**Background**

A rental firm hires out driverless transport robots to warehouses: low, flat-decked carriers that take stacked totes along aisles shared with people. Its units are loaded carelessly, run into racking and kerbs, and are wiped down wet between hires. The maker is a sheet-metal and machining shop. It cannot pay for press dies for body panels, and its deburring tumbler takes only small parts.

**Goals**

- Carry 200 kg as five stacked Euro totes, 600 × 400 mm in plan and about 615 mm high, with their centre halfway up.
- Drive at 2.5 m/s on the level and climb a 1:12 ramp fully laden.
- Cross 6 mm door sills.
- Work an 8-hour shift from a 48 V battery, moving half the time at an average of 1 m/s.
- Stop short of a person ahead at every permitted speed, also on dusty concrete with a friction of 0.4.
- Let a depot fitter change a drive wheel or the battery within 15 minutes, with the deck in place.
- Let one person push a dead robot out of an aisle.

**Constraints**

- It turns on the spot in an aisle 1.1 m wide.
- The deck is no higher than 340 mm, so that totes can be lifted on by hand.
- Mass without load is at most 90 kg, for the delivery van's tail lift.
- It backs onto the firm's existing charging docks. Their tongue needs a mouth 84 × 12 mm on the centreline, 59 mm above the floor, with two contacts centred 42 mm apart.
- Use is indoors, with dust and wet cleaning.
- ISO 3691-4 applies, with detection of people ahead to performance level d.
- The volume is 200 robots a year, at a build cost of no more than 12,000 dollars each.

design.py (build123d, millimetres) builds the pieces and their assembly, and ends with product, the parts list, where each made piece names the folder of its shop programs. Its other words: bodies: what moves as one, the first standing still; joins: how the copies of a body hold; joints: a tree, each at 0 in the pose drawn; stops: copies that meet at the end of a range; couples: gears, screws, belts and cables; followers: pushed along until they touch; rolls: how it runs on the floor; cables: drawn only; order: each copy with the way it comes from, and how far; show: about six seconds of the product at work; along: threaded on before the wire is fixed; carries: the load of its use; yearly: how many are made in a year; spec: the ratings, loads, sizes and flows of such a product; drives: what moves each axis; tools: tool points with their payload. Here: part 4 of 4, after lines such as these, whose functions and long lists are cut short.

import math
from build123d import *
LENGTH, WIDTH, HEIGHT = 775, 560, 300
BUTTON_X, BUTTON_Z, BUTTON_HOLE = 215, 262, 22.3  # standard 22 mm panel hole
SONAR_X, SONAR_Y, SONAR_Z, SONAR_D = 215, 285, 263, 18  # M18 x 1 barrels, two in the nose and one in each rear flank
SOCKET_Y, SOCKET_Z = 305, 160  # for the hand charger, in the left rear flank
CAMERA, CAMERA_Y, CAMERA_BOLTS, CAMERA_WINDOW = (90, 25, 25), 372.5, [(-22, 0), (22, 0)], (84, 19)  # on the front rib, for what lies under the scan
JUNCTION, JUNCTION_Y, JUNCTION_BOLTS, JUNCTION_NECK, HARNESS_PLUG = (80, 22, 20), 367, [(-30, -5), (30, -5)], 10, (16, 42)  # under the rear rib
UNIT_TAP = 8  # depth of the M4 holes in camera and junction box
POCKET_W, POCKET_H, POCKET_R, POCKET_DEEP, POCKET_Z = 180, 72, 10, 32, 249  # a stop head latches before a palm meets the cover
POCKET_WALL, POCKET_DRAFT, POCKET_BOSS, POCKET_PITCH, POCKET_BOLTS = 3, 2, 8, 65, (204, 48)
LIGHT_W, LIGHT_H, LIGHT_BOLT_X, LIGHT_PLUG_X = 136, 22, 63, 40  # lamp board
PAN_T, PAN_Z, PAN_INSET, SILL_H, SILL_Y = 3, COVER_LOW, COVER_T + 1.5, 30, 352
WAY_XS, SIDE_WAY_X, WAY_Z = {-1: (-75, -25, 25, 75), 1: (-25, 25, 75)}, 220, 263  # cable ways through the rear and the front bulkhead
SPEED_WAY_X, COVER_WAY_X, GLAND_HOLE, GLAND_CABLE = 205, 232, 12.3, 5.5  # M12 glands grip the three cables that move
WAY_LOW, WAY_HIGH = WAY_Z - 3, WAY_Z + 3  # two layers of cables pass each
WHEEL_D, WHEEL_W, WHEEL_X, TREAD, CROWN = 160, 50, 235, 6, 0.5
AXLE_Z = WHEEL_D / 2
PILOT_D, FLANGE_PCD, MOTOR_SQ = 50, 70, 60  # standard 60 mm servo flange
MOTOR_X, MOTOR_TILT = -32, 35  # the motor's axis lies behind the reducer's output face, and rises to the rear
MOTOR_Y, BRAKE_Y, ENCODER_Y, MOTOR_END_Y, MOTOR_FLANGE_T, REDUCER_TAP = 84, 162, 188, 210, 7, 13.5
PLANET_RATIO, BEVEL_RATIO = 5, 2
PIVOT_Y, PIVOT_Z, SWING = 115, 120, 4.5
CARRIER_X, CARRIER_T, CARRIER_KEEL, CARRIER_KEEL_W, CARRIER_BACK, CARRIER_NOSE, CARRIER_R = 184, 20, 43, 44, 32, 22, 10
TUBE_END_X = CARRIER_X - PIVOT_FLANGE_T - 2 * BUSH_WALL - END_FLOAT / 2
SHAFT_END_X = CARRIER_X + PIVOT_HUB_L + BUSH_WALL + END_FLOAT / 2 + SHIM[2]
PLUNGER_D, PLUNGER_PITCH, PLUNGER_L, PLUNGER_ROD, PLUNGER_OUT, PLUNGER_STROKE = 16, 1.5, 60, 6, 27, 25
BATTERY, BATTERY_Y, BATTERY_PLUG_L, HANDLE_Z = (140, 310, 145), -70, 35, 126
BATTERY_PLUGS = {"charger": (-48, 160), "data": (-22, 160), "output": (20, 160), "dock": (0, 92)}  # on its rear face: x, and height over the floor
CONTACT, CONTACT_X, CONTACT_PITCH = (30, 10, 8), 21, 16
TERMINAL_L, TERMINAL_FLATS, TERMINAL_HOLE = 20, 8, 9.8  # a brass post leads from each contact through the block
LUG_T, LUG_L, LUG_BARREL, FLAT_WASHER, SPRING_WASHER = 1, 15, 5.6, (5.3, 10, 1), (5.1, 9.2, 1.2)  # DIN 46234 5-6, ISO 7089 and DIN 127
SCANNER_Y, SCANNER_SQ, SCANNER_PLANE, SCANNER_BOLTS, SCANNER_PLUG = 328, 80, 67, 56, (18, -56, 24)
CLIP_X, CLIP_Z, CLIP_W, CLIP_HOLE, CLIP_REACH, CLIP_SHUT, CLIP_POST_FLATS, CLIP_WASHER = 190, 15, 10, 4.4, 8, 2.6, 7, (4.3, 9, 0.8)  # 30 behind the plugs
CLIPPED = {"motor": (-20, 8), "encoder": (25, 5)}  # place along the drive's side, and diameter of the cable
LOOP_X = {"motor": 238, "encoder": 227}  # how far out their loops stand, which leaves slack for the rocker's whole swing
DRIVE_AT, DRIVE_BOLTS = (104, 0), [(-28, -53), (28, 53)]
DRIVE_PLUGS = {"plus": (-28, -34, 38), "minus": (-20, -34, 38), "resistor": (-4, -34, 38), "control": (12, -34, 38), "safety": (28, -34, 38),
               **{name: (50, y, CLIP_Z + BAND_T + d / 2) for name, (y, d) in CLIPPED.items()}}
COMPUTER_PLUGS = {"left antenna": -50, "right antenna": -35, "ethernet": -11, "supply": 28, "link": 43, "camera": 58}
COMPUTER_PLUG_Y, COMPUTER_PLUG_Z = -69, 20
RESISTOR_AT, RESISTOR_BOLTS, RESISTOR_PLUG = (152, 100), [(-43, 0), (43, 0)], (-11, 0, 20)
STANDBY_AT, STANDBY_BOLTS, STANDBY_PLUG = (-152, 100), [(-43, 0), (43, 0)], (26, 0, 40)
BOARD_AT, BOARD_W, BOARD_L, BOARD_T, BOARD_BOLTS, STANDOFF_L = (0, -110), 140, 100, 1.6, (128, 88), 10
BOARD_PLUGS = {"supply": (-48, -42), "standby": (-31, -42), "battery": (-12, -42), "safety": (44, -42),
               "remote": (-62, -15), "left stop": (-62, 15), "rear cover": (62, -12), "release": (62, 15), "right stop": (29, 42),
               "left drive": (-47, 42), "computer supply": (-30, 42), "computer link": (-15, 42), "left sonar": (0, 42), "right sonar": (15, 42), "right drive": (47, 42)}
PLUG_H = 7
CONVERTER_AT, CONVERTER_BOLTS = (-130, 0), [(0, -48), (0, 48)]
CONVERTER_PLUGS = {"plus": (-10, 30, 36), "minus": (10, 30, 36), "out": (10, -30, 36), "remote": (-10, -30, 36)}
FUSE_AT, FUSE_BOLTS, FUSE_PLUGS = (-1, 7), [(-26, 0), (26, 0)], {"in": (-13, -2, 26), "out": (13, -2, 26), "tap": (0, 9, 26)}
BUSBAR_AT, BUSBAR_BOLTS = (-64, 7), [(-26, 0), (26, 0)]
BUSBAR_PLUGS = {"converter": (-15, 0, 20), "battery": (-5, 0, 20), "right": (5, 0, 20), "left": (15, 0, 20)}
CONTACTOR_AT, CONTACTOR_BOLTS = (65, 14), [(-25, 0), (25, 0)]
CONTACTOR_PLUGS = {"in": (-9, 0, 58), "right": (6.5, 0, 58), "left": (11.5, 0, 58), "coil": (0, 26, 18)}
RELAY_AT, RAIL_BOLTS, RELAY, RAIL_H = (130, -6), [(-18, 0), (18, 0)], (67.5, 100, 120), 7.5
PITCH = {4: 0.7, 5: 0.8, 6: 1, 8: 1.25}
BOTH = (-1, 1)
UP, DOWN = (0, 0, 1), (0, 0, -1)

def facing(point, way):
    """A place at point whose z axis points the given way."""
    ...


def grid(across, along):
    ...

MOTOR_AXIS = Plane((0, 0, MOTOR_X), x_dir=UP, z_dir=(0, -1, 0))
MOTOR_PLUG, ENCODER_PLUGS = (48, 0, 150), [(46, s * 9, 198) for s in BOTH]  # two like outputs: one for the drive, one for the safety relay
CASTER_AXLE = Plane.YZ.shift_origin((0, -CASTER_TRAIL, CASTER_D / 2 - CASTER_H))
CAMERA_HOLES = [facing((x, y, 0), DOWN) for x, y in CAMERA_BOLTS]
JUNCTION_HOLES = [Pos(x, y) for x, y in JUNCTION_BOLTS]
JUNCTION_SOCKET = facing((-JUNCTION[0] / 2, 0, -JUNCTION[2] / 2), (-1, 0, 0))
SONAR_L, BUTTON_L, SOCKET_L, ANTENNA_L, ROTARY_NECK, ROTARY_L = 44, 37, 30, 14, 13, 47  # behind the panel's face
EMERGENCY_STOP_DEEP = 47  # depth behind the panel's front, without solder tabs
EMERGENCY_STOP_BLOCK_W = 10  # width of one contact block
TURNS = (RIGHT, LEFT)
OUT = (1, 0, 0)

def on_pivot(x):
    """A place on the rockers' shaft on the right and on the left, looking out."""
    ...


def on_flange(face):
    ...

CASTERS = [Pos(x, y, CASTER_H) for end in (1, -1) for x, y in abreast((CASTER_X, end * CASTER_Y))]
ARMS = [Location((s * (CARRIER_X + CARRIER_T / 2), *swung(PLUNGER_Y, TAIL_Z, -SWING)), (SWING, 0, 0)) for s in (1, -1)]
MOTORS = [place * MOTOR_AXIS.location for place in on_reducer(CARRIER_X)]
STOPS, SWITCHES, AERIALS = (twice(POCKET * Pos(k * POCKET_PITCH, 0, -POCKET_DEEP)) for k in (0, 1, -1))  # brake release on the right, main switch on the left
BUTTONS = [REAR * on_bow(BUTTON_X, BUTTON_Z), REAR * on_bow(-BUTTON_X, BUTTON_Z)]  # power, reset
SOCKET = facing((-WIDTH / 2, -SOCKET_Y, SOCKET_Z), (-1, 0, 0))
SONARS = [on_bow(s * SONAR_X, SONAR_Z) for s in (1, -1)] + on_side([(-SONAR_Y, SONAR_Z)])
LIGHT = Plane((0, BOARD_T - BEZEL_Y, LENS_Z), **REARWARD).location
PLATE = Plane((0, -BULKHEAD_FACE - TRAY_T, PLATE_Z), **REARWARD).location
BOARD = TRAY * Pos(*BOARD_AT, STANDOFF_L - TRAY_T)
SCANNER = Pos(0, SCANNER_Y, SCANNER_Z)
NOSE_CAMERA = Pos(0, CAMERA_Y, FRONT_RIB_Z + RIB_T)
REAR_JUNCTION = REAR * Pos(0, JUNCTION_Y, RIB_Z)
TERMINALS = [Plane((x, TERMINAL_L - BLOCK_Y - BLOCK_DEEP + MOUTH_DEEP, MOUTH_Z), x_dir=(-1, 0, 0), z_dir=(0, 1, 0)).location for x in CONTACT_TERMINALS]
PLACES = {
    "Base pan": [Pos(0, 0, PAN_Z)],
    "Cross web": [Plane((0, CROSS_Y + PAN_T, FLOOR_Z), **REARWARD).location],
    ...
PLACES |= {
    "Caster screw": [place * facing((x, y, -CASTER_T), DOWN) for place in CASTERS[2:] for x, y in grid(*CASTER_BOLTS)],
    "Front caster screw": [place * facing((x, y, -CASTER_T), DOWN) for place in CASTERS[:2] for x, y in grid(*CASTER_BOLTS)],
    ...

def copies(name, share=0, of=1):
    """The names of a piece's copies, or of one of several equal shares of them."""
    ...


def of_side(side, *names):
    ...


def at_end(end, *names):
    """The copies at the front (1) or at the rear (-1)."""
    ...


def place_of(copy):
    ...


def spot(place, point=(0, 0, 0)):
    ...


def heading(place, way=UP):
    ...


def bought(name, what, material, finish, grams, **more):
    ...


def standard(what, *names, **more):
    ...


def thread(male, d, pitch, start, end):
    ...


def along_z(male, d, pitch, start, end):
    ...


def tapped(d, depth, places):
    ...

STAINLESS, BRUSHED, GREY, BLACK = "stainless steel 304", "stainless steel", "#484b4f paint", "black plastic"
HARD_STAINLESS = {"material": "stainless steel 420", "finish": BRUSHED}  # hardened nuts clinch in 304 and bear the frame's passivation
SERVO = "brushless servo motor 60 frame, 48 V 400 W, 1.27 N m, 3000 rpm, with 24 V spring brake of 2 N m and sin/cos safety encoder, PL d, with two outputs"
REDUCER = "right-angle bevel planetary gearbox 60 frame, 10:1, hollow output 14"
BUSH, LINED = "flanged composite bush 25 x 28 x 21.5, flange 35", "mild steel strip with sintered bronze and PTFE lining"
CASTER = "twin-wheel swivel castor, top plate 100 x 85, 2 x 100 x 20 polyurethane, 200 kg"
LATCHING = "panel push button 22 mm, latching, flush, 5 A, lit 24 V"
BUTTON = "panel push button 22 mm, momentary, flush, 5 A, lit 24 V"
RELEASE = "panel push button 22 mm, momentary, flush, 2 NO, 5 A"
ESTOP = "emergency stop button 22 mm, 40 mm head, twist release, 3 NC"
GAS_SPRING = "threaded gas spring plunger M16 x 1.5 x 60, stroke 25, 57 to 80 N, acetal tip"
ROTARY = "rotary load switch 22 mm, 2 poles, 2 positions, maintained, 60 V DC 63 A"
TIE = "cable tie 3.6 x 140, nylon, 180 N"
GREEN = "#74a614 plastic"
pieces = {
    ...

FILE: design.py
    **bought("Motor brake", SERVO, "steel", "dark grey paint", 400),
    **bought("Motor encoder", SERVO, "pa6", BLACK, 80),
    **bought("Reducer housing", REDUCER, "aluminium", "aluminium", 950, threads=tapped(5, REDUCER_TAP, on_flange(Pos()) + on_flange(MOTOR_AXIS.offset(MOTOR_Y).location))),
    **bought("Reducer output", REDUCER, "steel", "ground steel", 240),
    **bought("Reducer cage", REDUCER, "steel", "ground steel", 190),
    **bought("Reducer sun", REDUCER, "steel", "ground steel", 60),
    **bought("Caster plate", CASTER, "zinc steel", "zinc steel", 300),
    **bought("Caster fork", CASTER, "zinc steel", "zinc steel", 380),
    **bought("Caster wheels", CASTER, "polyurethane", "#303032 plastic", 420),
    **bought("Pivot bush", BUSH, LINED, "tin-plated steel", 24),
    **bought("Tube bush", BUSH, LINED, "tin-plated steel", 24),
    **bought("Pivot shim", "shim ring 25 x 35 x 1, steel, DIN 988", "steel", "bright steel", 3.7),
    **bought("Gas spring", GAS_SPRING, "steel", "blackened steel", 55, threads=along_z(True, PLUNGER_D, PLUNGER_PITCH, 0, PLUNGER_L)),
    **bought("Gas spring rod", GAS_SPRING, "steel", "ground steel", 9),
    **bought("Bore circlip", "bore circlip DIN 472 42 x 1.75, groove 44.5 x 1.85", "spring steel", "blackened spring steel", 5.4),
    **bought("Wheel key", "parallel key DIN6885 A 6 x 6 x 20, steel C45", "steel C45", "bright steel", 5.3),
    **bought("Tail key", "parallel key DIN6885 A 5 x 5 x 25, steel C45", "steel C45", "bright steel", 4.7),
    **bought("Battery", "lithium-ion battery pack 48 V 20 Ah, 40 A, with BMS protection, thermistor, CAN, fused output and fused, switched charge ports", "abs", "#2450a0 plastic", 8200),
    **bought("Standby battery", "buffer module 24 V 0.8 Ah, NiMH, with its own charger and fuse", "abs", "grey plastic", 320),
    **bought("Terminal post", "male-female hexagon standoff M5 x 20 + 8, 8 across flats, brass", "brass", "brass", 9,
             threads=along_z(True, 5, PITCH[5], 0, -CONTACT[2]) + along_z(False, 5, PITCH[5], TERMINAL_L, TERMINAL_L / 2)),
    **bought("Cable lug", "ring terminal DIN 46234 5-6, tinned copper", "copper", "tin", 1.5),
    **bought("Terminal spring washer", "spring lock washer M5, DIN 127 B, 5.1 x 9.2 x 1.2", "zinc steel", "zinc steel", 0.36),
    **bought("Servo drive", "servo motor driver 48 V, 10 A rated, 30 A peak, CANopen, with two-channel STO, 24 V logic input and sin/cos encoder input", "aluminium", "black paint", 350),
    **bought("Computer", "navigation computer 24 V 25 W with WiFi, cooled by its finned case", "aluminium", "dark grey paint", 900),
    **bought("Brake resistor", "aluminium-clad braking resistor 4.7 ohm 60 W", "aluminium", "gold", 90),
    **bought("Converter", "DC/DC converter 48 V to 24 V 5 A with remote input", "aluminium", "aluminium", 300),
    **bought("Fuse block", "fuse block 58 V with 40 A and 5 A fuses", "pa6", "red plastic", 60),
    **bought("Busbar", "negative busbar 4 x M4, 100 A", "pa6", BLACK, 50),
    **bought("Contactor", "DC contactor 48 V 50 A with mirror contact and switched precharge resistor, coils 24 V", "pa6", BLACK, 190),
    **bought("DIN rail", "top-hat rail 35 x 7.5 EN 60715, 67.5 long", "zinc steel", "zinc steel", 24),
    **bought("Safety relay", "configurable safety relay 24 V, PL e, with separate stop circuits, 12 safe outputs and a two-axis speed monitor for sin/cos safety encoders", "pa6", "yellow plastic", 420),
    **bought("Scanner", "safety laser scanner 270 degrees, PL d, switchable protective fields to 5 m, 24 V 6 W, Ethernet", "aluminium", "black paint", 500,
             threads=tapped(5, 10, [facing((x, y, 0), DOWN) for x, y in grid(SCANNER_BOLTS, SCANNER_BOLTS)])),
    **bought("Depth camera", "stereo depth camera 87 x 58 degrees, 0.3 to 6 m, USB, 5 V 2 W", "aluminium", "black paint", 75, threads=tapped(4, UNIT_TAP, CAMERA_HOLES)),
    **bought("Junction box", "passive junction box for five leads, with an 8-pole M12 connector, 30 V 2 A", "pa6", BLACK, 45,
             threads=tapped(4, UNIT_TAP, JUNCTION_HOLES) + [thread(True, 12, 1, spot(JUNCTION_SOCKET), spot(JUNCTION_SOCKET, (0, 0, JUNCTION_NECK)))]),
    **bought("Harness plug", "circular connector M12 A, 8 poles, keyed, moulded on a coiled cord, 30 V 2 A", "pa6", BLACK, 15, threads=along_z(False, 12, 1, 0, JUNCTION_NECK + 1)),
    **bought("Sonar", "ultrasonic sensor M18, 24 V", "pbt", BLACK, 25, threads=along_z(True, SONAR_D, 1, 0, -30)),
    **bought("Sonar nut", "panel nut M18 x 1", "brass", "nickel", 7, threads=along_z(False, SONAR_D, 1, 0, 4)),
    **bought("Antenna", "WiFi puck antenna 2.4 and 5 GHz, M12 stud", "abs", BLACK, 25, threads=along_z(True, 12, 1, 0, -ANTENNA_L)),
    **bought("Antenna nut", "panel nut M12 x 1", "brass", "nickel", 4, threads=along_z(False, 12, 1, 0, 4)),
    **bought("Power button", LATCHING, STAINLESS, BRUSHED, 29, threads=along_z(True, 22, 1, 0, -16)),
    **bought("Power button cap", LATCHING, "pc", "#8fb4ff plastic", 3),
    **bought("Push button", BUTTON, STAINLESS, BRUSHED, 29, threads=along_z(True, 22, 1, 0, -16)),
    **bought("Push button cap", BUTTON, STAINLESS, BRUSHED, 5),
    **bought("Release button", RELEASE, STAINLESS, BRUSHED, 29, threads=along_z(True, 22, 1, 0, -16)),
    **bought("Release button cap", RELEASE, "pc", "white plastic", 3),
    **bought("Panel nut", "panel nut M22 x 1", "brass", "nickel", 5, threads=along_z(False, 22, 1, 0, 3)),
    **bought("Stop button", ESTOP, "pa6", BLACK, 14, threads=along_z(True, 22, 1.5, -0.5, -13)),
    **bought("Stop nut", ESTOP, "pa6", "grey plastic", 4, threads=along_z(False, 22, 1.5, -2, -8)),
    **bought("Stop head", ESTOP, "pa6", "red plastic", 14),
    **bought("Stop contacts", ESTOP, "pa6", "grey plastic", 38),
    **bought("Rotary switch", ROTARY, "pa6", BLACK, 15, threads=along_z(True, 22, 1, 0, -ROTARY_NECK)),
    **bought("Rotary knob", ROTARY, "pa6", BLACK, 10),
    **bought("Rotary contacts", ROTARY, "pa6", "grey plastic", 100),
    **bought("Charge socket", "circular panel socket M22, 3 poles, 60 V 15 A", "pa6", BLACK, 25, threads=along_z(True, 22, 1, 0, -16)),
    **bought("Grommet", "nylon snap-in cable grommet, hole 22.2, bore 17.5, panel to 3.2", "pa66", BLACK, 1.6),
    **bought("Gland nut", "lock nut M12 x 1.5 for a cable gland, nylon", "pa6", BLACK, 1, threads=along_z(False, 12, 1.5, 0, 5)),
    **bought("Harness tie", TIE, "pa66", "natural white nylon", 0.71, flexible=True),
    **bought("Lead tie", TIE, "pa66", "natural white nylon", 0.71, flexible=True),
    **bought("Motor cable clip", "nylon P-clip 8 mm, 10 wide, M4, black", "pa6", BLACK, 0.75, flexible=True),
    **bought("Encoder cable clip", "nylon P-clip 5 mm, 10 wide, M4, black", "pa6", BLACK, 0.6, flexible=True),
    **bought("Clip post", "hexagon standoff M4 x 15, female-female, 7 across flats, brass", "brass", "brass", 4.18,
             threads=along_z(False, 4, PITCH[4], 0, CLIP_Z / 2) + along_z(False, 4, PITCH[4], CLIP_Z, CLIP_Z / 2)),
    **bought("Tote", "Euro stacking container 600 x 400 x 130", "PP", GREEN, 1250, prop=True),
    **bought("Tote lid", "lid for a Euro container 600 x 400", "PP", "#96c832 plastic", 650, prop=True),
    **standard("BEARING 6004", "Bearing outer ring", "Bearing inner ring"),
    **standard("GLAND M12", "Cable gland"),
    **standard("ISO10642 M5x10", "Deck screw", finish=BRUSHED),
    **standard("ISO10642 M5x20", "Arm screw"),
    **standard("ISO7380 M8x25", "Seat screw"),
    **standard("ISO4026 M6x8", "Shaft lock screw"),
    **standard("ISO7380 M4x8", "Cover screw", "Pocket screw", "Clip post screw", "Camera screw", "Junction screw"),
    **standard("ISO7380 M4x10", "Clip screw"),
    **standard("ISO7089 M4", "Clip washer"),
    **standard("ISO7089 M5", "Terminal washer"),
    **standard("ISO7380 M8x16", "Wheel screw", "Pivot screw"),
    **standard("TAPPING 2.9x9.5", "Lamp screw"),
    **standard("ISO4762 M3x6", "Board screw"),
    **standard("ISO4762 M4x8", "Tray unit screw", "Plate unit screw"),
    **standard("ISO4762 M4x20", "Contact screw"),
    **standard("ISO4762 M5x8", "Stand screw", "Tray screw", "Plate screw", "Shelf screw"),
    **standard("ISO4762 M5x10", "Scanner screw", "Guard screw", "Terminal screw"),
    **standard("ISO4762 M5x16", "Motor screw"),
    **standard("ISO4762 M5x20", "Bumper screw"),
    **standard("ISO4762 M5x40", "Housing screw"),
    **standard("ISO4762 M6x12", "Drawer screw"),
    **standard("ISO4762 M6x16", "Bracket screw"),
    **standard("ISO4762 M6x20", "Hub screw"),
    **standard("ISO4762 M8x20", "Caster screw"),
    **standard("ISO4762 M8x12", "Front caster screw"),
    **standard("ISO4032 M5", "Levelling nut"),
    **standard("ISO4035 M16x1.5", "Gas spring nut"),
    **standard("ISO7040 M5", "Strap nut", "Block nut", "Levelling lock nut"),
    **standard("ISO7040 M8", "Caster nut"),
    **standard("STUD M5x12", "Strap stud", **HARD_STAINLESS),
    **standard("STUD M5x25", "Levelling stud", **HARD_STAINLESS),
    **standard("STUD M5x40", "Block stud", **HARD_STAINLESS),
    **standard("CLINCH M4", "Tray unit nut", "Plate unit nut", "Skirt nut"),
    **standard("CLINCH M4", "Sill nut", "Cover nut", **HARD_STAINLESS),
    **standard("CLINCH M5", "Pan nut", "Deck nut", "Wall nut", "Plate nut", "Shelf nut", **HARD_STAINLESS),
    **standard("CLINCH M6", "Drawer nut", **HARD_STAINLESS),
    **standard("STANDOFF M3x10", "Board standoff"),
    **standard("INSERT M4x6", "Pocket insert"),
}

# ---- What moves
MOTOR_NM, MOTOR_RPM, EFFICIENCY, PAYLOAD_KG = 1.27, 3000, 0.9, 200
RATIO = PLANET_RATIO * BEVEL_RATIO
SIDES = ("right", "left")
CASTER_NAMES = ("front right", "front left", "rear right", "rear left")
PUSHED = {"power button": ("Power button cap-1", "Power button-1", 3), "reset button": ("Push button cap-1", "Push button-1", 3),
          "brake release": ("Release button cap-1", "Release button-1", 3),
          "right stop": ("Stop head-1", "Stop button-1", 5), "left stop": ("Stop head-2", "Stop button-2", 5)}

bodies, joints, stops, couples, followers, drives = {"chassis": []}, [], [], [], [], []
for k, (side, turn, motor) in enumerate(zip(SIDES, TURNS, MOTORS)):
    rocker, rod, wheel, cage, rotor, n = f"{side} suspension", f"{side} gas spring", f"{side} wheel", f"{side} planet carrier", f"{side} rotor", k + 1
    bodies[rocker] = of_side(k, "Wheel carrier", "Pivot hub", "Hub screw", "Pivot bush", "Rocker seat", "Seat screw", "Front caster screw", "Bearing housing", "Housing screw",
                             "Bearing outer ring", "Outer spacer", "Bore circlip", "Reducer housing", "Motor stator", "Motor brake", "Motor encoder", "Motor screw",
                             "Spring arm", "Arm screw", "Gas spring", "Gas spring nut")
    bodies[rocker] += copies("Caster plate", k, 4)
    bodies[rod] = of_side(k, "Gas spring rod")
    bodies[wheel] = of_side(k, "Axle", "Bearing inner ring", "Inner spacer", "Wheel spacer", "Wheel key", "Tail key", "Wheel hub", "Tyre", "Wheel washer", "Wheel screw", "Reducer output")
    bodies[cage] = of_side(k, "Reducer cage")
    bodies[rotor] = of_side(k, "Reducer sun", "Motor rotor")
    joints += [  # a flat floor holds the rocker at 0; above that the caster rises and the wheel sinks
        {"name": rocker, "type": "hinge", "on": "chassis", "moves": rocker, "at": spot(on_pivot(CARRIER_X + CARRIER_T)[k]), "axis": OUT, "range": [-SWING, SWING], "holds_by": "load"},
        {"name": rod, "type": "slide", "on": rocker, "moves": rod, "at": spot(PLACES["Gas spring"][k]), "axis": heading(ARMS[k]), "range": [0, PLUNGER_STROKE]},
        {"name": wheel, "type": "hinge", "on": rocker, "moves": wheel, "at": spot(turn, (WHEEL_X, 0, AXLE_Z)), "axis": [-1, 0, 0]},
        {"name": cage, "type": "hinge", "on": rocker, "moves": cage, "at": spot(motor, (0, 0, MOTOR_SQ / 2)), "axis": heading(motor)},
        {"name": rotor, "type": "hinge", "on": rocker, "moves": rotor, "at": spot(motor, (0, 0, MOTOR_Y)), "axis": heading(motor)},
    ]
    stops += [{"joint": rocker, "at": SWING, "between": [f"Wheel carrier-{n}", f"Stop pad-{n}"]},
              {"joint": rocker, "at": -SWING, "between": [f"Spring arm-{n}", f"Stop pad-{n + 2}"]}]
    followers.append({"joint": rod, "between": [f"Gas spring rod-{n}", "Base pan-1"], "toward": -1})
    couples += [{"follows": cage, "drive": wheel, "ratio": BEVEL_RATIO, "between": [f"Reducer cage-{n}", f"Reducer output-{n}"], "unit": True},
                {"follows": rotor, "drive": cage, "ratio": PLANET_RATIO, "between": [f"Reducer sun-{n}", f"Reducer cage-{n}"], "unit": True}]
    rated = round(MOTOR_NM * RATIO * EFFICIENCY, 1)  # the servo drive is set to allow twice this
    drives.append({"joint": wheel, "by": [f"Motor stator-{n}", f"Motor rotor-{n}"], "rated": rated, "peak": 2 * rated, "speed": 6 * MOTOR_RPM / RATIO, "brake": True})
for n, (name, place, host) in enumerate(zip(CASTER_NAMES, CASTERS, ("right suspension", "left suspension", "chassis", "chassis")), 1):
    bodies[f"{name} swivel"], bodies[f"{name} caster"] = [f"Caster fork-{n}"], [f"Caster wheels-{n}"]
    joints += [{"name": f"{name} swivel", "type": "hinge", "on": host, "moves": f"{name} swivel", "at": spot(place, (0, 0, -12)), "axis": UP},
               {"name": f"{name} caster", "type": "hinge", "on": f"{name} swivel", "moves": f"{name} caster", "at": spot(place, CASTER_AXLE.origin), "axis": [-1, 0, 0]}]
for name, (head, body, stroke) in PUSHED.items():
    bodies[name] = [head]
    joints.append({"name": name, "type": "slide", "on": "chassis", "moves": name, "at": spot(place_of(head)), "axis": heading(place_of(head), DOWN), "range": [0, stroke]})
bodies["main switch"] = ["Rotary knob-1"]  # it stays where it is turned, by its own detent
joints.append({"name": "main switch", "type": "hinge", "on": "chassis", "moves": "main switch", "at": spot(SWITCHES[1]), "axis": heading(SWITCHES[1], DOWN), "range": [0, 90],
               "holds_by": ["Rotary knob-1", "Rotary switch-1"]})


# ---- Joins
def each_to(name, host, how):
    """Joins equal shares of a piece's copies to the copies of its host."""
    hosts = copies(host)
    return [[copy, to, how] for k, to in enumerate(hosts) for copy in copies(name, k, len(hosts))]


BULKHEADS = {1: "Front bulkhead-1", -1: "Bulkhead-1"}
# Screws in metal threads go in with medium thread locker, but for the terminals'; loose nuts lock themselves.
joins = [
    *[[copy, "Base pan-1", "weld"] for copy in [*copies("Pan doubler"), "Cross web-1", *copies("Bay wall"), *BULKHEADS.values()]],  # TIG stitch welds
    *[[wall, copy, "weld"] for wall in copies("Bay wall") for copy in ["Cross web-1", "Pivot tube-1", *BULKHEADS.values()]],
    *each_to("Caster seat", "Bulkhead", "weld"), *each_to("Deck post", "Caster seat", "weld"), *each_to("Post cap", "Deck post", "weld"),
    *each_to("Post web", "Bulkhead", "weld"), *each_to("Post web", "Caster seat", "weld"), *each_to("Post web", "Deck post", "weld"), *each_to("Deck rib", "Deck", "weld"), *each_to("Fence corner", "Deck", "weld"),
    ["Cover rib-1", "Rear cover-1", "weld"], ["Front rib-1", "Upper front cover-1", "weld"],
    *each_to("Pan nut", "Base pan", "press"), *each_to("Sill nut", "Base pan", "press"), *each_to("Drawer nut", "Base pan", "press"),
    *[[nut, bulkhead, "press"] for end, bulkhead in BULKHEADS.items() for nut in at_end(end, "Cover nut", "Deck nut", "Plate nut", "Shelf nut")],
    *each_to("Wall nut", "Bay wall", "press"), *each_to("Skirt nut", "Scanner shelf", "press"),
    *each_to("Strap stud", "Battery tray", "press"), *each_to("Block stud", "Battery tray", "press"), *each_to("Levelling stud", "Scanner stand", "press"),
    *each_to("Tray unit nut", "Electronics tray", "press"), *each_to("Board standoff", "Electronics tray", "press"), *each_to("Plate unit nut", "Power plate", "press"),
    *each_to("Pocket insert", "Switch pocket", "press"),  # knurled, and melted in with a hot tip
    *each_to("Pivot bush", "Pivot hub", "press"), *each_to("Tube bush", "Pivot tube", "press"),
    *each_to("Bearing inner ring", "Axle", "press"), *each_to("Wheel key", "Axle", "press"), *each_to("Tail key", "Axle", "press"),
    *each_to("Bore circlip", "Bearing housing", "snap"),
    *[[pad, host, "glue"] for pad, host in zip(copies("Stop pad"), 2 * ["Base pan-1"] + copies("Suspension bracket"))],
    *each_to("Tyre", "Wheel hub", "overmould"),
    ["Safety relay-1", "DIN rail-1", "snap"], *each_to("Harness tie", "Electronics tray", "tie"), *each_to("Lead tie", "Electronics tray", "tie"),
    *[[grommet, bulkhead, "snap"] for end, bulkhead in BULKHEADS.items() for grommet in at_end(end, "Grommet")],
    *each_to("Strap pad", "Battery strap", "glue"), ["Tail lens-1", "Tail bezel-1", "glue"],
    *[[upper, lower, "rests"] for upper, lower in zip(copies("Tote") + ["Tote lid-1"], ["Deck-1"] + copies("Tote"))],
]


# ---- Order of assembly
def put(names, way=UP, travel=40):
    return {"put": [names] if isinstance(names, str) else names, "from": list(way), "travel": travel}


def fit(names, travel=15, way=UP):
    """Steps that bring each copy in along its own axis."""
    ways = {}
    for copy in names:
        ways.setdefault(tuple(heading(place_of(copy), way)), []).append(copy)
    return [put(some, direction, travel) for direction, some in ways.items()]


def group(name, steps, way=UP, travel=300):
    return [{"group": name, "steps": steps}, put("@" + name, way, travel)]


def rocker_module(k):
    def own(*names):
        return of_side(k, *names)

    side, out = SIDES[k], heading(TURNS[k], OUT)
    inward, (inner, outer) = [-v for v in out], zip(own("Bearing outer ring"), own("Bearing inner ring"))
    axle = [put(own("Axle")), put(list(inner), out, 90), put(own("Inner spacer"), out, 70), put(own("Outer spacer"), out, 70), put(list(outer), out, 60)]
    hub = [put(own("Bearing housing")), *group(f"{side} axle", axle, inward, 90), put(own("Bore circlip"), inward, 60),
           put(own("Wheel spacer"), out), put(own("Wheel key", "Tail key"), UP, 10)]
    gearmotor = [put(own("Reducer housing", "Reducer output", "Reducer cage", "Reducer sun")),
                 put(own("Motor stator", "Motor rotor", "Motor brake", "Motor encoder"), heading(MOTORS[k])), *fit(own("Motor screw"), 20)]
    steps = [put(own("Wheel carrier")), *group(f"{side} pivot", [put(own("Pivot hub")), *fit(own("Pivot bush"), 25)], inward, 70), *fit(own("Hub screw"), 25),
             put(own("Rocker seat")), *fit(own("Seat screw"), 30), *fit(own("Spring arm")), *fit(own("Arm screw"), 25),
             *fit(own("Gas spring", "Gas spring rod"), 70), *fit(own("Gas spring nut"), 40),
             *group(f"{side} hub", hub, out, 80), *group(f"{side} gearmotor", gearmotor, inward, 50), *fit(own("Housing screw"), 45)]
    return [{"group": f"{side} rocker", "steps": steps},  # in from the side, over the sill and ahead of the rear bulkhead's wing
            {"put": [f"@{side} rocker"], "path": [[5 * v for v in out], [0, 20, 28], [200 * v for v in out]]}]


def stop_bracket(k):
    name, out = f"{SIDES[k]} bracket", heading(TURNS[k], OUT)
    return [{"group": name, "steps": [put(f"Suspension bracket-{k + 1}"), put(f"Stop pad-{k + 3}", DOWN, 10)]}, {"put": ["@" + name], "path": [[0, 0, SILL_H], [120 * v for v in out]]}]


def drive_wheel(k):
    """It goes on and comes off in the robot, with only its wheel cover off."""
    hub, tyre, washer, screw = of_side(k, "Wheel hub", "Tyre", "Wheel washer", "Wheel screw")
    out = heading(TURNS[k], OUT)
    return [*group(f"{SIDES[k]} tyre", [put(hub), put(tyre, out, 60)], out, 90), put(washer, out, 10), *fit([screw], 20)]  # the tyre is moulded on, not pushed on


def side_cover(k):
    def own(*names):
        return of_side(k, *names)

    out = heading(TURNS[k], OUT)
    switch, contacts = (["Rotary switch-1", "Rotary knob-1"], ["Rotary contacts-1"]) if k else (["Release button-1", "Release button cap-1"], [])
    pocket = [put(own("Switch pocket")), *fit(own("Pocket insert"), 10), put(own("Stop button", "Stop head"), out, 60), *fit(own("Antenna"), 60),
              put(switch, out, 60), *fit([f"Panel nut-{k + 1}"] + own("Antenna nut"), 40),
              *fit(own("Stop nut"), 15, DOWN), *fit(own("Stop contacts") + contacts, 15, DOWN)]
    return group(f"{SIDES[k]} cover", [put(own("Side cover")), *group(f"{SIDES[k]} pocket", pocket, [-v for v in out], 30), *fit(own("Pocket screw"))], out, 110)


AHEAD, BACK = (0, 1, 0), (0, -1, 0)
order = [
    # The frame is welded under a spare deck, which sets lips and post caps in plane and pitch, then passivated: no steps of their own
    put("Base pan-1"), *fit(copies("Pan nut") + copies("Sill nut") + copies("Drawer nut"), 5), put(copies("Pan doubler"), DOWN), put("Cross web-1"),
    *[step for k in (0, 1) for step in group(f"{SIDES[k]} wall", [put(of_side(k, "Bay wall")), *fit(of_side(k, "Wall nut"), 5)])],
    *fit(copies("Pivot tube"), 2 * TUBE_END_X),
    *[step for end, name in ((1, "front"), (-1, "rear"))
      for step in group(f"{name} bulkhead", [put(BULKHEADS[end]), *fit(at_end(end, "Cover nut", "Deck nut", "Plate nut", "Shelf nut"), 5)])],
    *fit(copies("Caster seat"), 40, AHEAD), put(copies("Deck post"), UP, 200), *fit(copies("Post web"), 20), put(copies("Post cap")),
    put(copies("Bumper right") + copies("Bumper left") + copies("Nose guard"), DOWN), *fit(copies("Bumper screw") + copies("Guard screw"), 25),
    put(copies("Stop pad", 0, 2), UP, 10), *fit(copies("Tube bush"), 25),
    *rocker_module(0), *rocker_module(1), *fit(copies("Pivot shaft"), 2 * SHAFT_END_X + 40),
    *fit(copies("Pivot shim")), *fit(copies("Pivot washer")), *fit(copies("Pivot screw"), 20), *fit(copies("Shaft lock screw")),
    *stop_bracket(0), *stop_bracket(1), *fit(copies("Bracket screw")), *drive_wheel(0), *drive_wheel(1),
    *[put([f"Caster plate-{n}", f"Caster fork-{n}", f"Caster wheels-{n}"], DOWN, 130) for n in (1, 2, 3, 4)],
    *fit(copies("Caster screw") + copies("Front caster screw"), 27),
    {"put": copies("Caster nut"), "path": [[0, 0, 20], [0, -200, 0]]},
    {"group": "power section", "steps": [put("Power plate-1"), *fit(copies("Plate unit nut"), 5), put(["Converter-1", "Fuse block-1", "Busbar-1", "Contactor-1", "DIN rail-1"], BACK),
                                         *fit(copies("Plate unit screw")), put("Safety relay-1", BACK)]},
    {"put": ["@power section"], "path": [[0, -8, 0], [0, 0, 10], [0, -170, 0]]},  # over the casters' nuts
    *fit(copies("Plate screw")), *fit(copies("Cable gland")), *fit(copies("Gland nut")),
    *[{"put": at_end(end, "Grommet"), "path": [[0, -15 * end, 0], [0, 0, 60]]} for end in WAY_XS],
    *group("stand", [put("Scanner stand-1"), put(copies("Levelling stud"), DOWN, 30)], UP, 60), *fit(copies("Stand screw")),
    *fit(copies("Levelling nut"), 20), put("Levelling plate-1"), *fit(copies("Levelling lock nut")),
    *group("shelf", [put("Scanner shelf-1"), *fit(copies("Skirt nut"), 5)], AHEAD, 350), *fit(copies("Shelf screw")), put("Scanner-1", UP, 120), *fit(copies("Scanner screw")),
    *group("electronics", [put("Electronics tray-1"), *fit(copies("Tray unit nut"), 5), put(copies("Board standoff"), DOWN, 12),
                           put(["Servo drive-1", "Servo drive-2", "Computer-1", "Brake resistor-1", "Standby battery-1", "Control board-1"] + copies("Clip post")),
                           *fit(copies("Tray unit screw") + copies("Board screw") + copies("Clip post screw"))]),
    *fit(copies("Tray screw")),
    put(copies("Motor cable clip") + copies("Encoder cable clip")), put(copies("Clip washer")), *fit(copies("Clip screw")),
    {"put": copies("Harness tie") + copies("Lead tie"), "in_place": "tied"},
    # The battery slides in from the rear when all else is wired. It comes out again with only the rear cover off: the cover's two coiled cords let it
    # come 350 back, where the harness plug and the charge plug are undone by hand.
    *group("battery drawer", [
        put("Battery tray-1"), put(copies("Strap stud") + copies("Block stud"), DOWN, 45),
        *group("dock contacts", [put("Charge block-1"), *fit(copies("Charge contact"), 20), *fit(copies("Contact screw") + copies("Terminal post"), 25),
                                 *[step for name in ("Cable lug", "Terminal washer", "Terminal spring washer", "Terminal screw") for step in fit(copies(name))]], UP, 45),
        put("Battery-1"), *[step for n in (1, 2) for step in group(f"strap {n}", [put(f"Battery strap-{n}"), put(f"Strap pad-{n}", DOWN, 160)], UP, 160)],
        *fit(copies("Strap nut") + copies("Block nut"))], BACK, 500), *fit(copies("Drawer screw")),

    *group("rear end", [put("Rear cover-1"), put("Cover rib-1", AHEAD),
                        *group("tail lamp", [put("Tail bezel-1"), put("Tail lens-1", BACK), put("Light board-1", AHEAD), *fit(copies("Lamp screw")[:2])], AHEAD, 40), *fit(copies("Lamp screw")[2:]),
                        put("Junction box-1", DOWN, 20), *fit(copies("Junction screw")),
                        *fit(["Power button-1", "Power button cap-1", "Push button-1", "Push button cap-1", "Charge socket-1"] + at_end(-1, "Sonar"), 50),
                        *fit(copies("Panel nut")[2:] + at_end(-1, "Sonar nut"), 50), *fit(copies("Harness plug"))], BACK, 200),
    *group("upper front", [put("Upper front cover-1"), put("Front rib-1", BACK), put("Depth camera-1", BACK), *fit(copies("Camera screw")),
                           *fit(at_end(1, "Sonar"), 50), *fit(at_end(1, "Sonar nut"), 50)], AHEAD, 200),
    put("Lower front cover-1", AHEAD, 200), put("Wheel cover right-1", OUT), put("Wheel cover left-1", (-1, 0, 0)),
    *side_cover(0), *side_cover(1), *fit(copies("Cover screw")),
    *group("deck", [put("Deck-1"), put(copies("Deck rib"), DOWN), put(copies("Fence corner"))], UP, 60), *fit(copies("Deck screw")),
    *[put(copy) for copy in copies("Tote") + ["Tote lid-1"]],
]

# ---- Cables
BEND = 3.6  # radius, in diameters
LANE_Y = 185  # where the cables straighten for the ties and the upper grommets


def lead(place, point, out, way=UP):
    """A cable's end at its plug, and the corner that it runs straight out to."""
    return [Vector(spot(place, point)), Vector(spot(place, Vector(point) + Vector(way) * out))]


def cable(d, colour, start, corners, end, carried_by="chassis"):
    """A cable in straight runs with round corners; its start may ride on a moving body."""
    corners = [*start, *map(Vector, corners), *end[::-1]]
    ways = [(b - a).normalized() for a, b in zip(corners, corners[1:])]
    points = [(corners[0], ways[0])]
    for corner, before, after in zip(corners[1:], ways, ways[1:]):
        setback = BEND * d * math.tan(math.radians(before.get_angle(after)) / 2)
        if setback > 0.01:
            points += [(corner - before * setback, before), (corner + after * setback, after)]
    points.append((corners[-1], ways[-1]))
    return {"d": d, "finish": f"{colour} plastic",
            "through": [[carried_by if k < 3 else "chassis", spot(Pos(point)), heading(Pos(), way)] for k, (point, way) in enumerate(points)]}


def coil(d, corner, first, second, advance, turns):
    """Corners of a coiled cord that sets out from corner along first, turns toward second, and winds on along advance."""
    first, second, side = Vector(first), Vector(second), 2 * BEND * d + 1.5
    square = [Vector(), first * side, (first + second) * side, second * side]
    return [Vector(corner) + square[k % 4] + Vector(advance) * k * (d + 2.5) / 4 for k in range(round(4 * turns))]


def on_plate(at, plugs, name, out, way=UP):
    return lead(PLATE * Pos(*at), plugs[name], out, way)


def battery(name, out, pin=0):
    x, z = BATTERY_PLUGS[name]
    return lead(Pos(), (x + pin, BATTERY_Y - BATTERY[1] / 2 - BATTERY_PLUG_L, z), out, BACK)


def fuse(name, out):
    return on_plate(FUSE_AT, FUSE_PLUGS, name, out)


def busbar(name, out):
    return on_plate(BUSBAR_AT, BUSBAR_PLUGS, name, out)


def converter(name, out):
    return on_plate(CONVERTER_AT, CONVERTER_PLUGS, name, out)


def contactor(name, out, way=UP):
    return on_plate(CONTACTOR_AT, CONTACTOR_PLUGS, name, out, way)


def relay(x, depth, out):
    """A terminal on top of the safety relay."""
    return lead(PLATE * Pos(*RELAY_AT), (x, RELAY[1] / 2, depth), out, AHEAD)


def drive(k, name, out, way=UP):
    return lead(PLACES["Servo drive"][k], DRIVE_PLUGS[name], out, way)


def board(name, out, pin=0):
    return lead(BOARD * Pos(pin, 0), (*BOARD_PLUGS[name], BOARD_T + PLUG_H), out)


def computer(name, out):
    return lead(PLACES["Computer"][0], (COMPUTER_PLUGS[name], COMPUTER_PLUG_Y, COMPUTER_PLUG_Z), out, BACK)


def tail(place, length, out, pin=0):
    """The back of something that sits in a panel."""
    return lead(place, (pin, 0, -length), out, DOWN)


def junction(x, out):
    """An inlet on the front of the rear cover's junction box."""
    return lead(REAR_JUNCTION, (-x, -JUNCTION[1] / 2, 3 - JUNCTION[2] / 2), out, BACK)


def scanner(side, out):
    return lead(SCANNER, (side * SCANNER_PLUG[0], *SCANNER_PLUG[1:]), out, BACK)


def contact(k, out):
    return lead(TERMINALS[k], (0, LUG_L, LUG_BARREL / 2), out, AHEAD)


def up_to(z):
    """From the board's plugs up to a layer of the harness."""
    return z - BOARD.position.Z - BOARD_T - PLUG_H


# Rails
#   48 V, 40 A: battery, main switch, 40 A fuse, contactor, both servo drives; the busbar is the return. 6 mm2, then 4 mm2 to each drive.
#   48 V, 5 A: the fuse block's small fuse feeds the converter, which the power button switches at its remote input.
#   24 V, 2.9 A of 5: converter to the control board, whose 4 A fuse passes it on to computer, scanner, relay, the drives' logic, sonars, brakes, lamp and standby battery.
#   24 V standby, 0.6 A: the standby battery, for the brake release alone.
#   5 V 0.5 A and 3.3 V 0.2 A: made on the control board for its processor, inertial unit and CAN.
#   Charge, 54.6 V 15 A: dock contacts and socket go to the battery's fused, switched charge ports.
# Drivers and inputs
#   Each motor (10 A, limited to 20 A peak) and one output of its encoder: its servo drive, by the motor and encoder cables. Both drives share the braking resistor.
#   Each brake (24 V, 0.3 A): a MOSFET on the control board, through the drive's control cable and the motor cable.
#   The release button lifts both brakes from the standby battery, so that a dead robot can be pushed, but only while a finger holds it in.
#   Its supply passes a third NC contact of each stop button: pressing either stop, or letting go, drops the brakes with no relay or processor.
#   Scanner data: Ethernet to the computer. Camera: USB to the computer. Sonars: board inputs. Tail lamp (24 V, 40 mA): a MOSFET on the board.
#   Rear cover: lamp, sonars and both buttons meet in its junction box, and reach the board by one plug and coiled cord. The board passes the power button
#   on to the converter's remote input, and the reset button to the relay. Drives, battery and computer: CAN. No fan.
#   On the control board each kind of lead has a plug of its own series or number of ways, so that none fits where it would do harm.
# The safety relay
#   Each drive's safety cable takes it two STO channels. It works the contactor and its precharge, and reads the mirror contact.
#   Each safety encoder has a cable of its own to the relay, which feeds it and checks sine against cosine: a frozen or broken signal is a stop.
#   Stop buttons, two channels each: braking, then STO, brakes and contactor. It stays latched until the reset button is pressed, and while the contactor is welded.
#   Scanner, on a circuit of its own: braking, then STO and brakes. The contactor stays shut, and it drives on 2 s after the field is clear.
#   From these speeds it picks the scanner's field, ahead and to the side of a turn, and it stops the robot above 2.55 m/s.
#   Fields, from the scanner's axis: 0.4 m to 0.3 m/s, 1.6 to 1, 3 to 1.5, 4.7 to 2 and 5 at top speed. Each holds a laden stop on the spring brakes alone,
#   down 1:12 up to 1.5 m/s and down 1:20 above that. At a site with a steeper ramp than 1:20 the relay is set to trip above 1.5 m/s everywhere, and the control board keeps to 1.45.
#   Ramps are slow zones of 1 m/s on the map, so that the field ends short of where the scan meets the ramp.
#   If the release button is pressed, it brakes the robot to rest on the motors and then holds STO.
#   No safety field covers the rear: backing or turning on the spot, the buzzer sounds, and the relay trips if a corner moves faster than 0.3 m/s.
MAINS_X, SIGNAL_X, DRIVES_X, SAFETY_X = WAY_XS[-1]
CAMERA_X = WAY_XS[1][-1]
cables = [
    cable(6, "red", battery("output", 38, 3.5), [(MAINS_X - 3.1, -298, WAY_LOW + 0.6), (MAINS_X - 3.1, -150, WAY_LOW + 0.6)], tail(SWITCHES[1], ROTARY_L, 100, 10)),
    cable(6, "red", tail(SWITCHES[1], ROTARY_L, 108, -10), [(MAINS_X + 3.1, -150, WAY_LOW + 0.6), (MAINS_X + 3.1, -274, WAY_LOW + 0.6)], fuse("in", 27)),
    cable(6, "black", battery("output", 26, -3.5), [], busbar("battery", 45)),
    cable(6, "red", fuse("out", 56), [], contactor("in", 24)),
    cable(2.5, "red", fuse("tap", 62), [], converter("plus", 52)),
    cable(2.5, "black", busbar("converter", 26), [], converter("minus", 10)),
    cable(4.5, "red", contactor("right", 34), [(DRIVES_X + 3, -313, WAY_HIGH), (DRIVES_X + 3, -34, WAY_HIGH)], drive(0, "plus", 26)),
    cable(4.5, "red", contactor("left", 44), [(DRIVES_X - 3, -323, WAY_HIGH), (DRIVES_X - 3, 14, WAY_HIGH)], drive(1, "plus", 26)),
    cable(4.5, "black", busbar("right", 46), [(DRIVES_X + 3, -287, WAY_LOW), (DRIVES_X + 3, -70, WAY_LOW), (84, -70, WAY_LOW)], drive(0, "minus", 20)),
    cable(4.5, "black", busbar("left", 22), [(DRIVES_X - 3, -263, WAY_LOW), (DRIVES_X - 3, 0, WAY_LOW), (-84, 0, WAY_LOW)], drive(1, "minus", 20)),
    cable(4, "grey", lead(PLACES["Brake resistor"][0], RESISTOR_PLUG, 36), [], drive(0, "resistor", 18)),
    cable(5, "orange", converter("out", 60), [(MAINS_X + 2, -317, WAY_HIGH), (MAINS_X + 2, -LANE_Y, WAY_HIGH)], board("supply", up_to(WAY_HIGH))),
    cable(3, "grey", converter("remote", 70), [(MAINS_X - 2.4, -327, WAY_HIGH), (MAINS_X - 2.4, -150, WAY_HIGH)], board("remote", up_to(WAY_HIGH))),
    cable(4, "purple", battery("data", 66), [(SIGNAL_X - 3, -326, WAY_LOW), (SIGNAL_X - 3, -LANE_Y + 10, WAY_LOW)], board("battery", up_to(238))),
    cable(4, "yellow", contactor("coil", 34, AHEAD), [], relay(-20, 18, 30)),
    cable(5, "yellow", board("safety", up_to(WAY_LOW)), [(SAFETY_X - 3, -LANE_Y + 5, WAY_LOW), (SAFETY_X - 3, -284, WAY_LOW)], relay(24, 63, 26)),
    cable(4, "yellow", tail(STOPS[0], EMERGENCY_STOP_DEEP, 30), [(170, -LANE_Y + 20, WAY_HIGH), (SAFETY_X + 3, -LANE_Y + 20, WAY_HIGH), (SAFETY_X + 3, -251, WAY_HIGH)], relay(24, 30, 26)),
    cable(4, "yellow", tail(STOPS[1], EMERGENCY_STOP_DEEP, 60), [(SIGNAL_X + 3, -10, WAY_HIGH), (SIGNAL_X + 3, -250, WAY_HIGH), (20, -296, 282)], relay(-20, 75, 30)),
    cable(5, "yellow", drive(0, "safety", 20), [(132, -150, WAY_LOW), (SAFETY_X + 3, -150, WAY_LOW), (SAFETY_X + 3, -262, WAY_LOW)], relay(24, 41, 26)),
    cable(5, "yellow", drive(1, "safety", 30), [(-132, -30, 270), (SIGNAL_X + 3, -30, WAY_LOW), (SIGNAL_X + 3, -270, WAY_LOW), (20, -316, 282)], relay(-20, 95, 30)),
    cable(4.5, "yellow", scanner(1, 18), [(22.75, 254, WAY_LOW), (22.75, LANE_Y, WAY_LOW), (22.75, 155, 282), (SAFETY_X - 3, 110, 282), (SAFETY_X - 3, -130, 282), (SAFETY_X - 3, -LANE_Y + 5, WAY_HIGH),
                                          (SAFETY_X - 3, -273, WAY_HIGH)], relay(24, 52, 26)),
    cable(4.5, "green", scanner(-1, 18), [(-22.75, 254, WAY_LOW), (-22.75, LANE_Y, WAY_LOW), (-11, 120, WAY_LOW), (-11, 41, WAY_LOW)], computer("ethernet", 20)),
    *[cable(4, "black", tail(place, SONAR_L, 16), [(s * 27.1, 312, WAY_LOW), (s * 27.1, LANE_Y - 10, WAY_LOW), (s * 27.1, 150, 268), (x, 100, 268), (x, 50, 253), (x, 10, 246)], board(name, up_to(246)))
      for s, x, place, name in ((1, 15, SONARS[0], "right sonar"), (-1, 0, SONARS[1], "left sonar"))],
    cable(4, "blue", lead(NOSE_CAMERA, (0, -CAMERA[1] / 2 - PLUG_H, CAMERA[2] / 2), 20, BACK), [(CAMERA_X, 280, WAY_LOW - 0.5), (CAMERA_X, 160, WAY_LOW - 0.5), (58, 110, WAY_LOW), (58, 41, WAY_LOW)],
          computer("camera", 20)),
    *[cable(1.6, colour, lead(LIGHT, (pin - LIGHT_PLUG_X, 0, -PLUG_H), 14, DOWN), [], junction(pin, 7)) for colour, pin in (("red", -1.25), ("black", 1.25))],
    *[cable(3, "grey", tail(place, BUTTON_L, 14), [(s * 170, -322, BUTTON_Z), (s * 120, -344, 258)], junction(s * 30, 12)) for s, place in zip(BOTH, BUTTONS)],
    *[cable(3, "black", tail(place, SONAR_L, 16), [(s * 220, -313, 270), (s * 170, -316, 268), (s * 120, -339, 259)], junction(s * 15, 17)) for s, place in zip((1, -1), SONARS[2:])],
    cable(GLAND_CABLE, "black", board("rear cover", up_to(248)),
          [(COVER_WAY_X, -122, 248), (COVER_WAY_X, -175, WAY_Z), (COVER_WAY_X, -264, WAY_Z), *coil(GLAND_CABLE, (COVER_WAY_X, -264, 175), OUT, UP, BACK, 2.75), (215, -335, 228)],
          lead(PLACES["Harness plug"][0], (0, 0, HARNESS_PLUG[1]), 60)),
    cable(3, "red", tail(STOPS[0], EMERGENCY_STOP_DEEP, 15, EMERGENCY_STOP_BLOCK_W), [(165, 6, 240), (45, -5, 250)], board("right stop", up_to(250))),
    cable(3, "red", tail(STOPS[1], EMERGENCY_STOP_DEEP, 40, EMERGENCY_STOP_BLOCK_W), [(-125, -45, 239)], board("left stop", up_to(239))),
    cable(4, "orange", board("computer supply", up_to(238)), [(-30, -40, 238), (28, 10, 222)], computer("supply", 20)),
    cable(4, "purple", board("computer link", up_to(238)), [(-15, -44, 238), (43, -5, 222)], computer("link", 20)),
    cable(4, "purple", board("right drive", up_to(242)), [(116, -68, 258)], drive(0, "control", 18)),
    cable(4, "purple", board("left drive", up_to(242)), [(-47, -20, 242), (-116, -14, 258)], drive(1, "control", 18)),
    cable(3, "black", tail(AERIALS[0], ANTENNA_L, 50), [(183, -20, 238), (183, 15, 238), (-35, 15, 236)], computer("right antenna", 24)),
    cable(3, "black", tail(AERIALS[1], ANTENNA_L, 70), [(-50, POCKET_PITCH, POCKET_Z), (-50, 41, POCKET_Z)], computer("left antenna", 20)),
    cable(4, "grey", tail(SWITCHES[0], BUTTON_L, 52), [(150, -95, 242)], board("release", up_to(242))),
    cable(4, "orange", lead(PLACES["Standby battery"][0], STANDBY_PLUG, 38), [], board("standby", up_to(280))),
    cable(6, "orange", tail(SOCKET, SOCKET_L, 28), coil(6, (-218, -350, SOCKET_Z), UP, AHEAD, OUT, 3.25), battery("charger", 90)),
    *[cable(4, colour, battery("dock", 20, 4 * s), [], contact(k, 18)) for k, (colour, s) in enumerate(zip(("black", "red"), BOTH))],
]
SPEED_INPUTS = [relay(24, 84, 30), relay(-20, 110, 32)]
for k, (side, s) in enumerate(zip(SIDES, (1, -1))):  # a loop from each rocking motor to a clip beside its drive, and one from its encoder to a gland
    lower, upper = sorted(ENCODER_PLUGS, key=lambda plug: spot(MOTORS[k], plug)[2])
    for name, colour, plug in (("motor", "orange", MOTOR_PLUG), ("encoder", "green", lower)):
        start = lead(MOTORS[k], plug, LOOP_X[name] - CARRIER_X - MOTOR_X - plug[0], OUT)
        cables.append(cable(CLIPPED[name][1], colour, start, [], drive(k, name, LOOP_X[name] - DRIVE_AT[0] - DRIVE_PLUGS[name][0], OUT), f"{side} suspension"))
    way = [(s * 224, -100, 222), (s * SPEED_WAY_X, -100, WAY_Z), (s * SPEED_WAY_X, -250, WAY_Z), (s * SPEED_WAY_X, -305, 282)]
    cables.append(cable(GLAND_CABLE, "yellow", lead(MOTORS[k], upper, 26, OUT), way, SPEED_INPUTS[k], f"{side} suspension"))
SWIVELS = [f"{name} swivel" for name in CASTER_NAMES]

product = {
    "name": "Low-profile warehouse transport robot, 200 kg",
    "yearly": 200,
    "pieces": pieces,
    "bodies": bodies,
    "joins": joins,
    "joints": joints,
    "stops": stops,
    "couples": couples,
    "followers": followers,
    "drives": drives,
    "rolls": {"along": AHEAD, "wheels": [[f"{side} wheel", f"Tyre-{n}"] for n, side in enumerate(SIDES, 1)] + [[f"{name} caster", f"Caster wheels-{n}"] for n, name in enumerate(CASTER_NAMES, 1)]},
    "tools": [{"on": "Deck-1", "at": [0, 0, HEIGHT], "payload_kg": PAYLOAD_KG}],
    "carries": [{"on": ["Deck-1"], "newtons": round(9.81 * PAYLOAD_KG)}],
    "cables": cables,
    "order": order,
    "show": [
        {"move": {"power button": 3}, "seconds": 0.3},
        {"light": True, "seconds": 0.3},
        {"move": {"roll": 600}, "seconds": 2.2},
        {"move": dict.fromkeys(SWIVELS, 180), "seconds": 0.7},
        {"move": {"roll": 0}, "seconds": 2.5},
    ],
    "spec": {"size": [LENGTH, WIDTH, None], "grams": 70000, "volts": 48, "run_hours": 8,
             "loads": [{"joint": f"{side} wheel", "newton_metres": drive["peak"]} for side, drive in zip(SIDES, drives)] + [{"joint": f"{side} stop", "newtons": 250} for side in SIDES]},
}
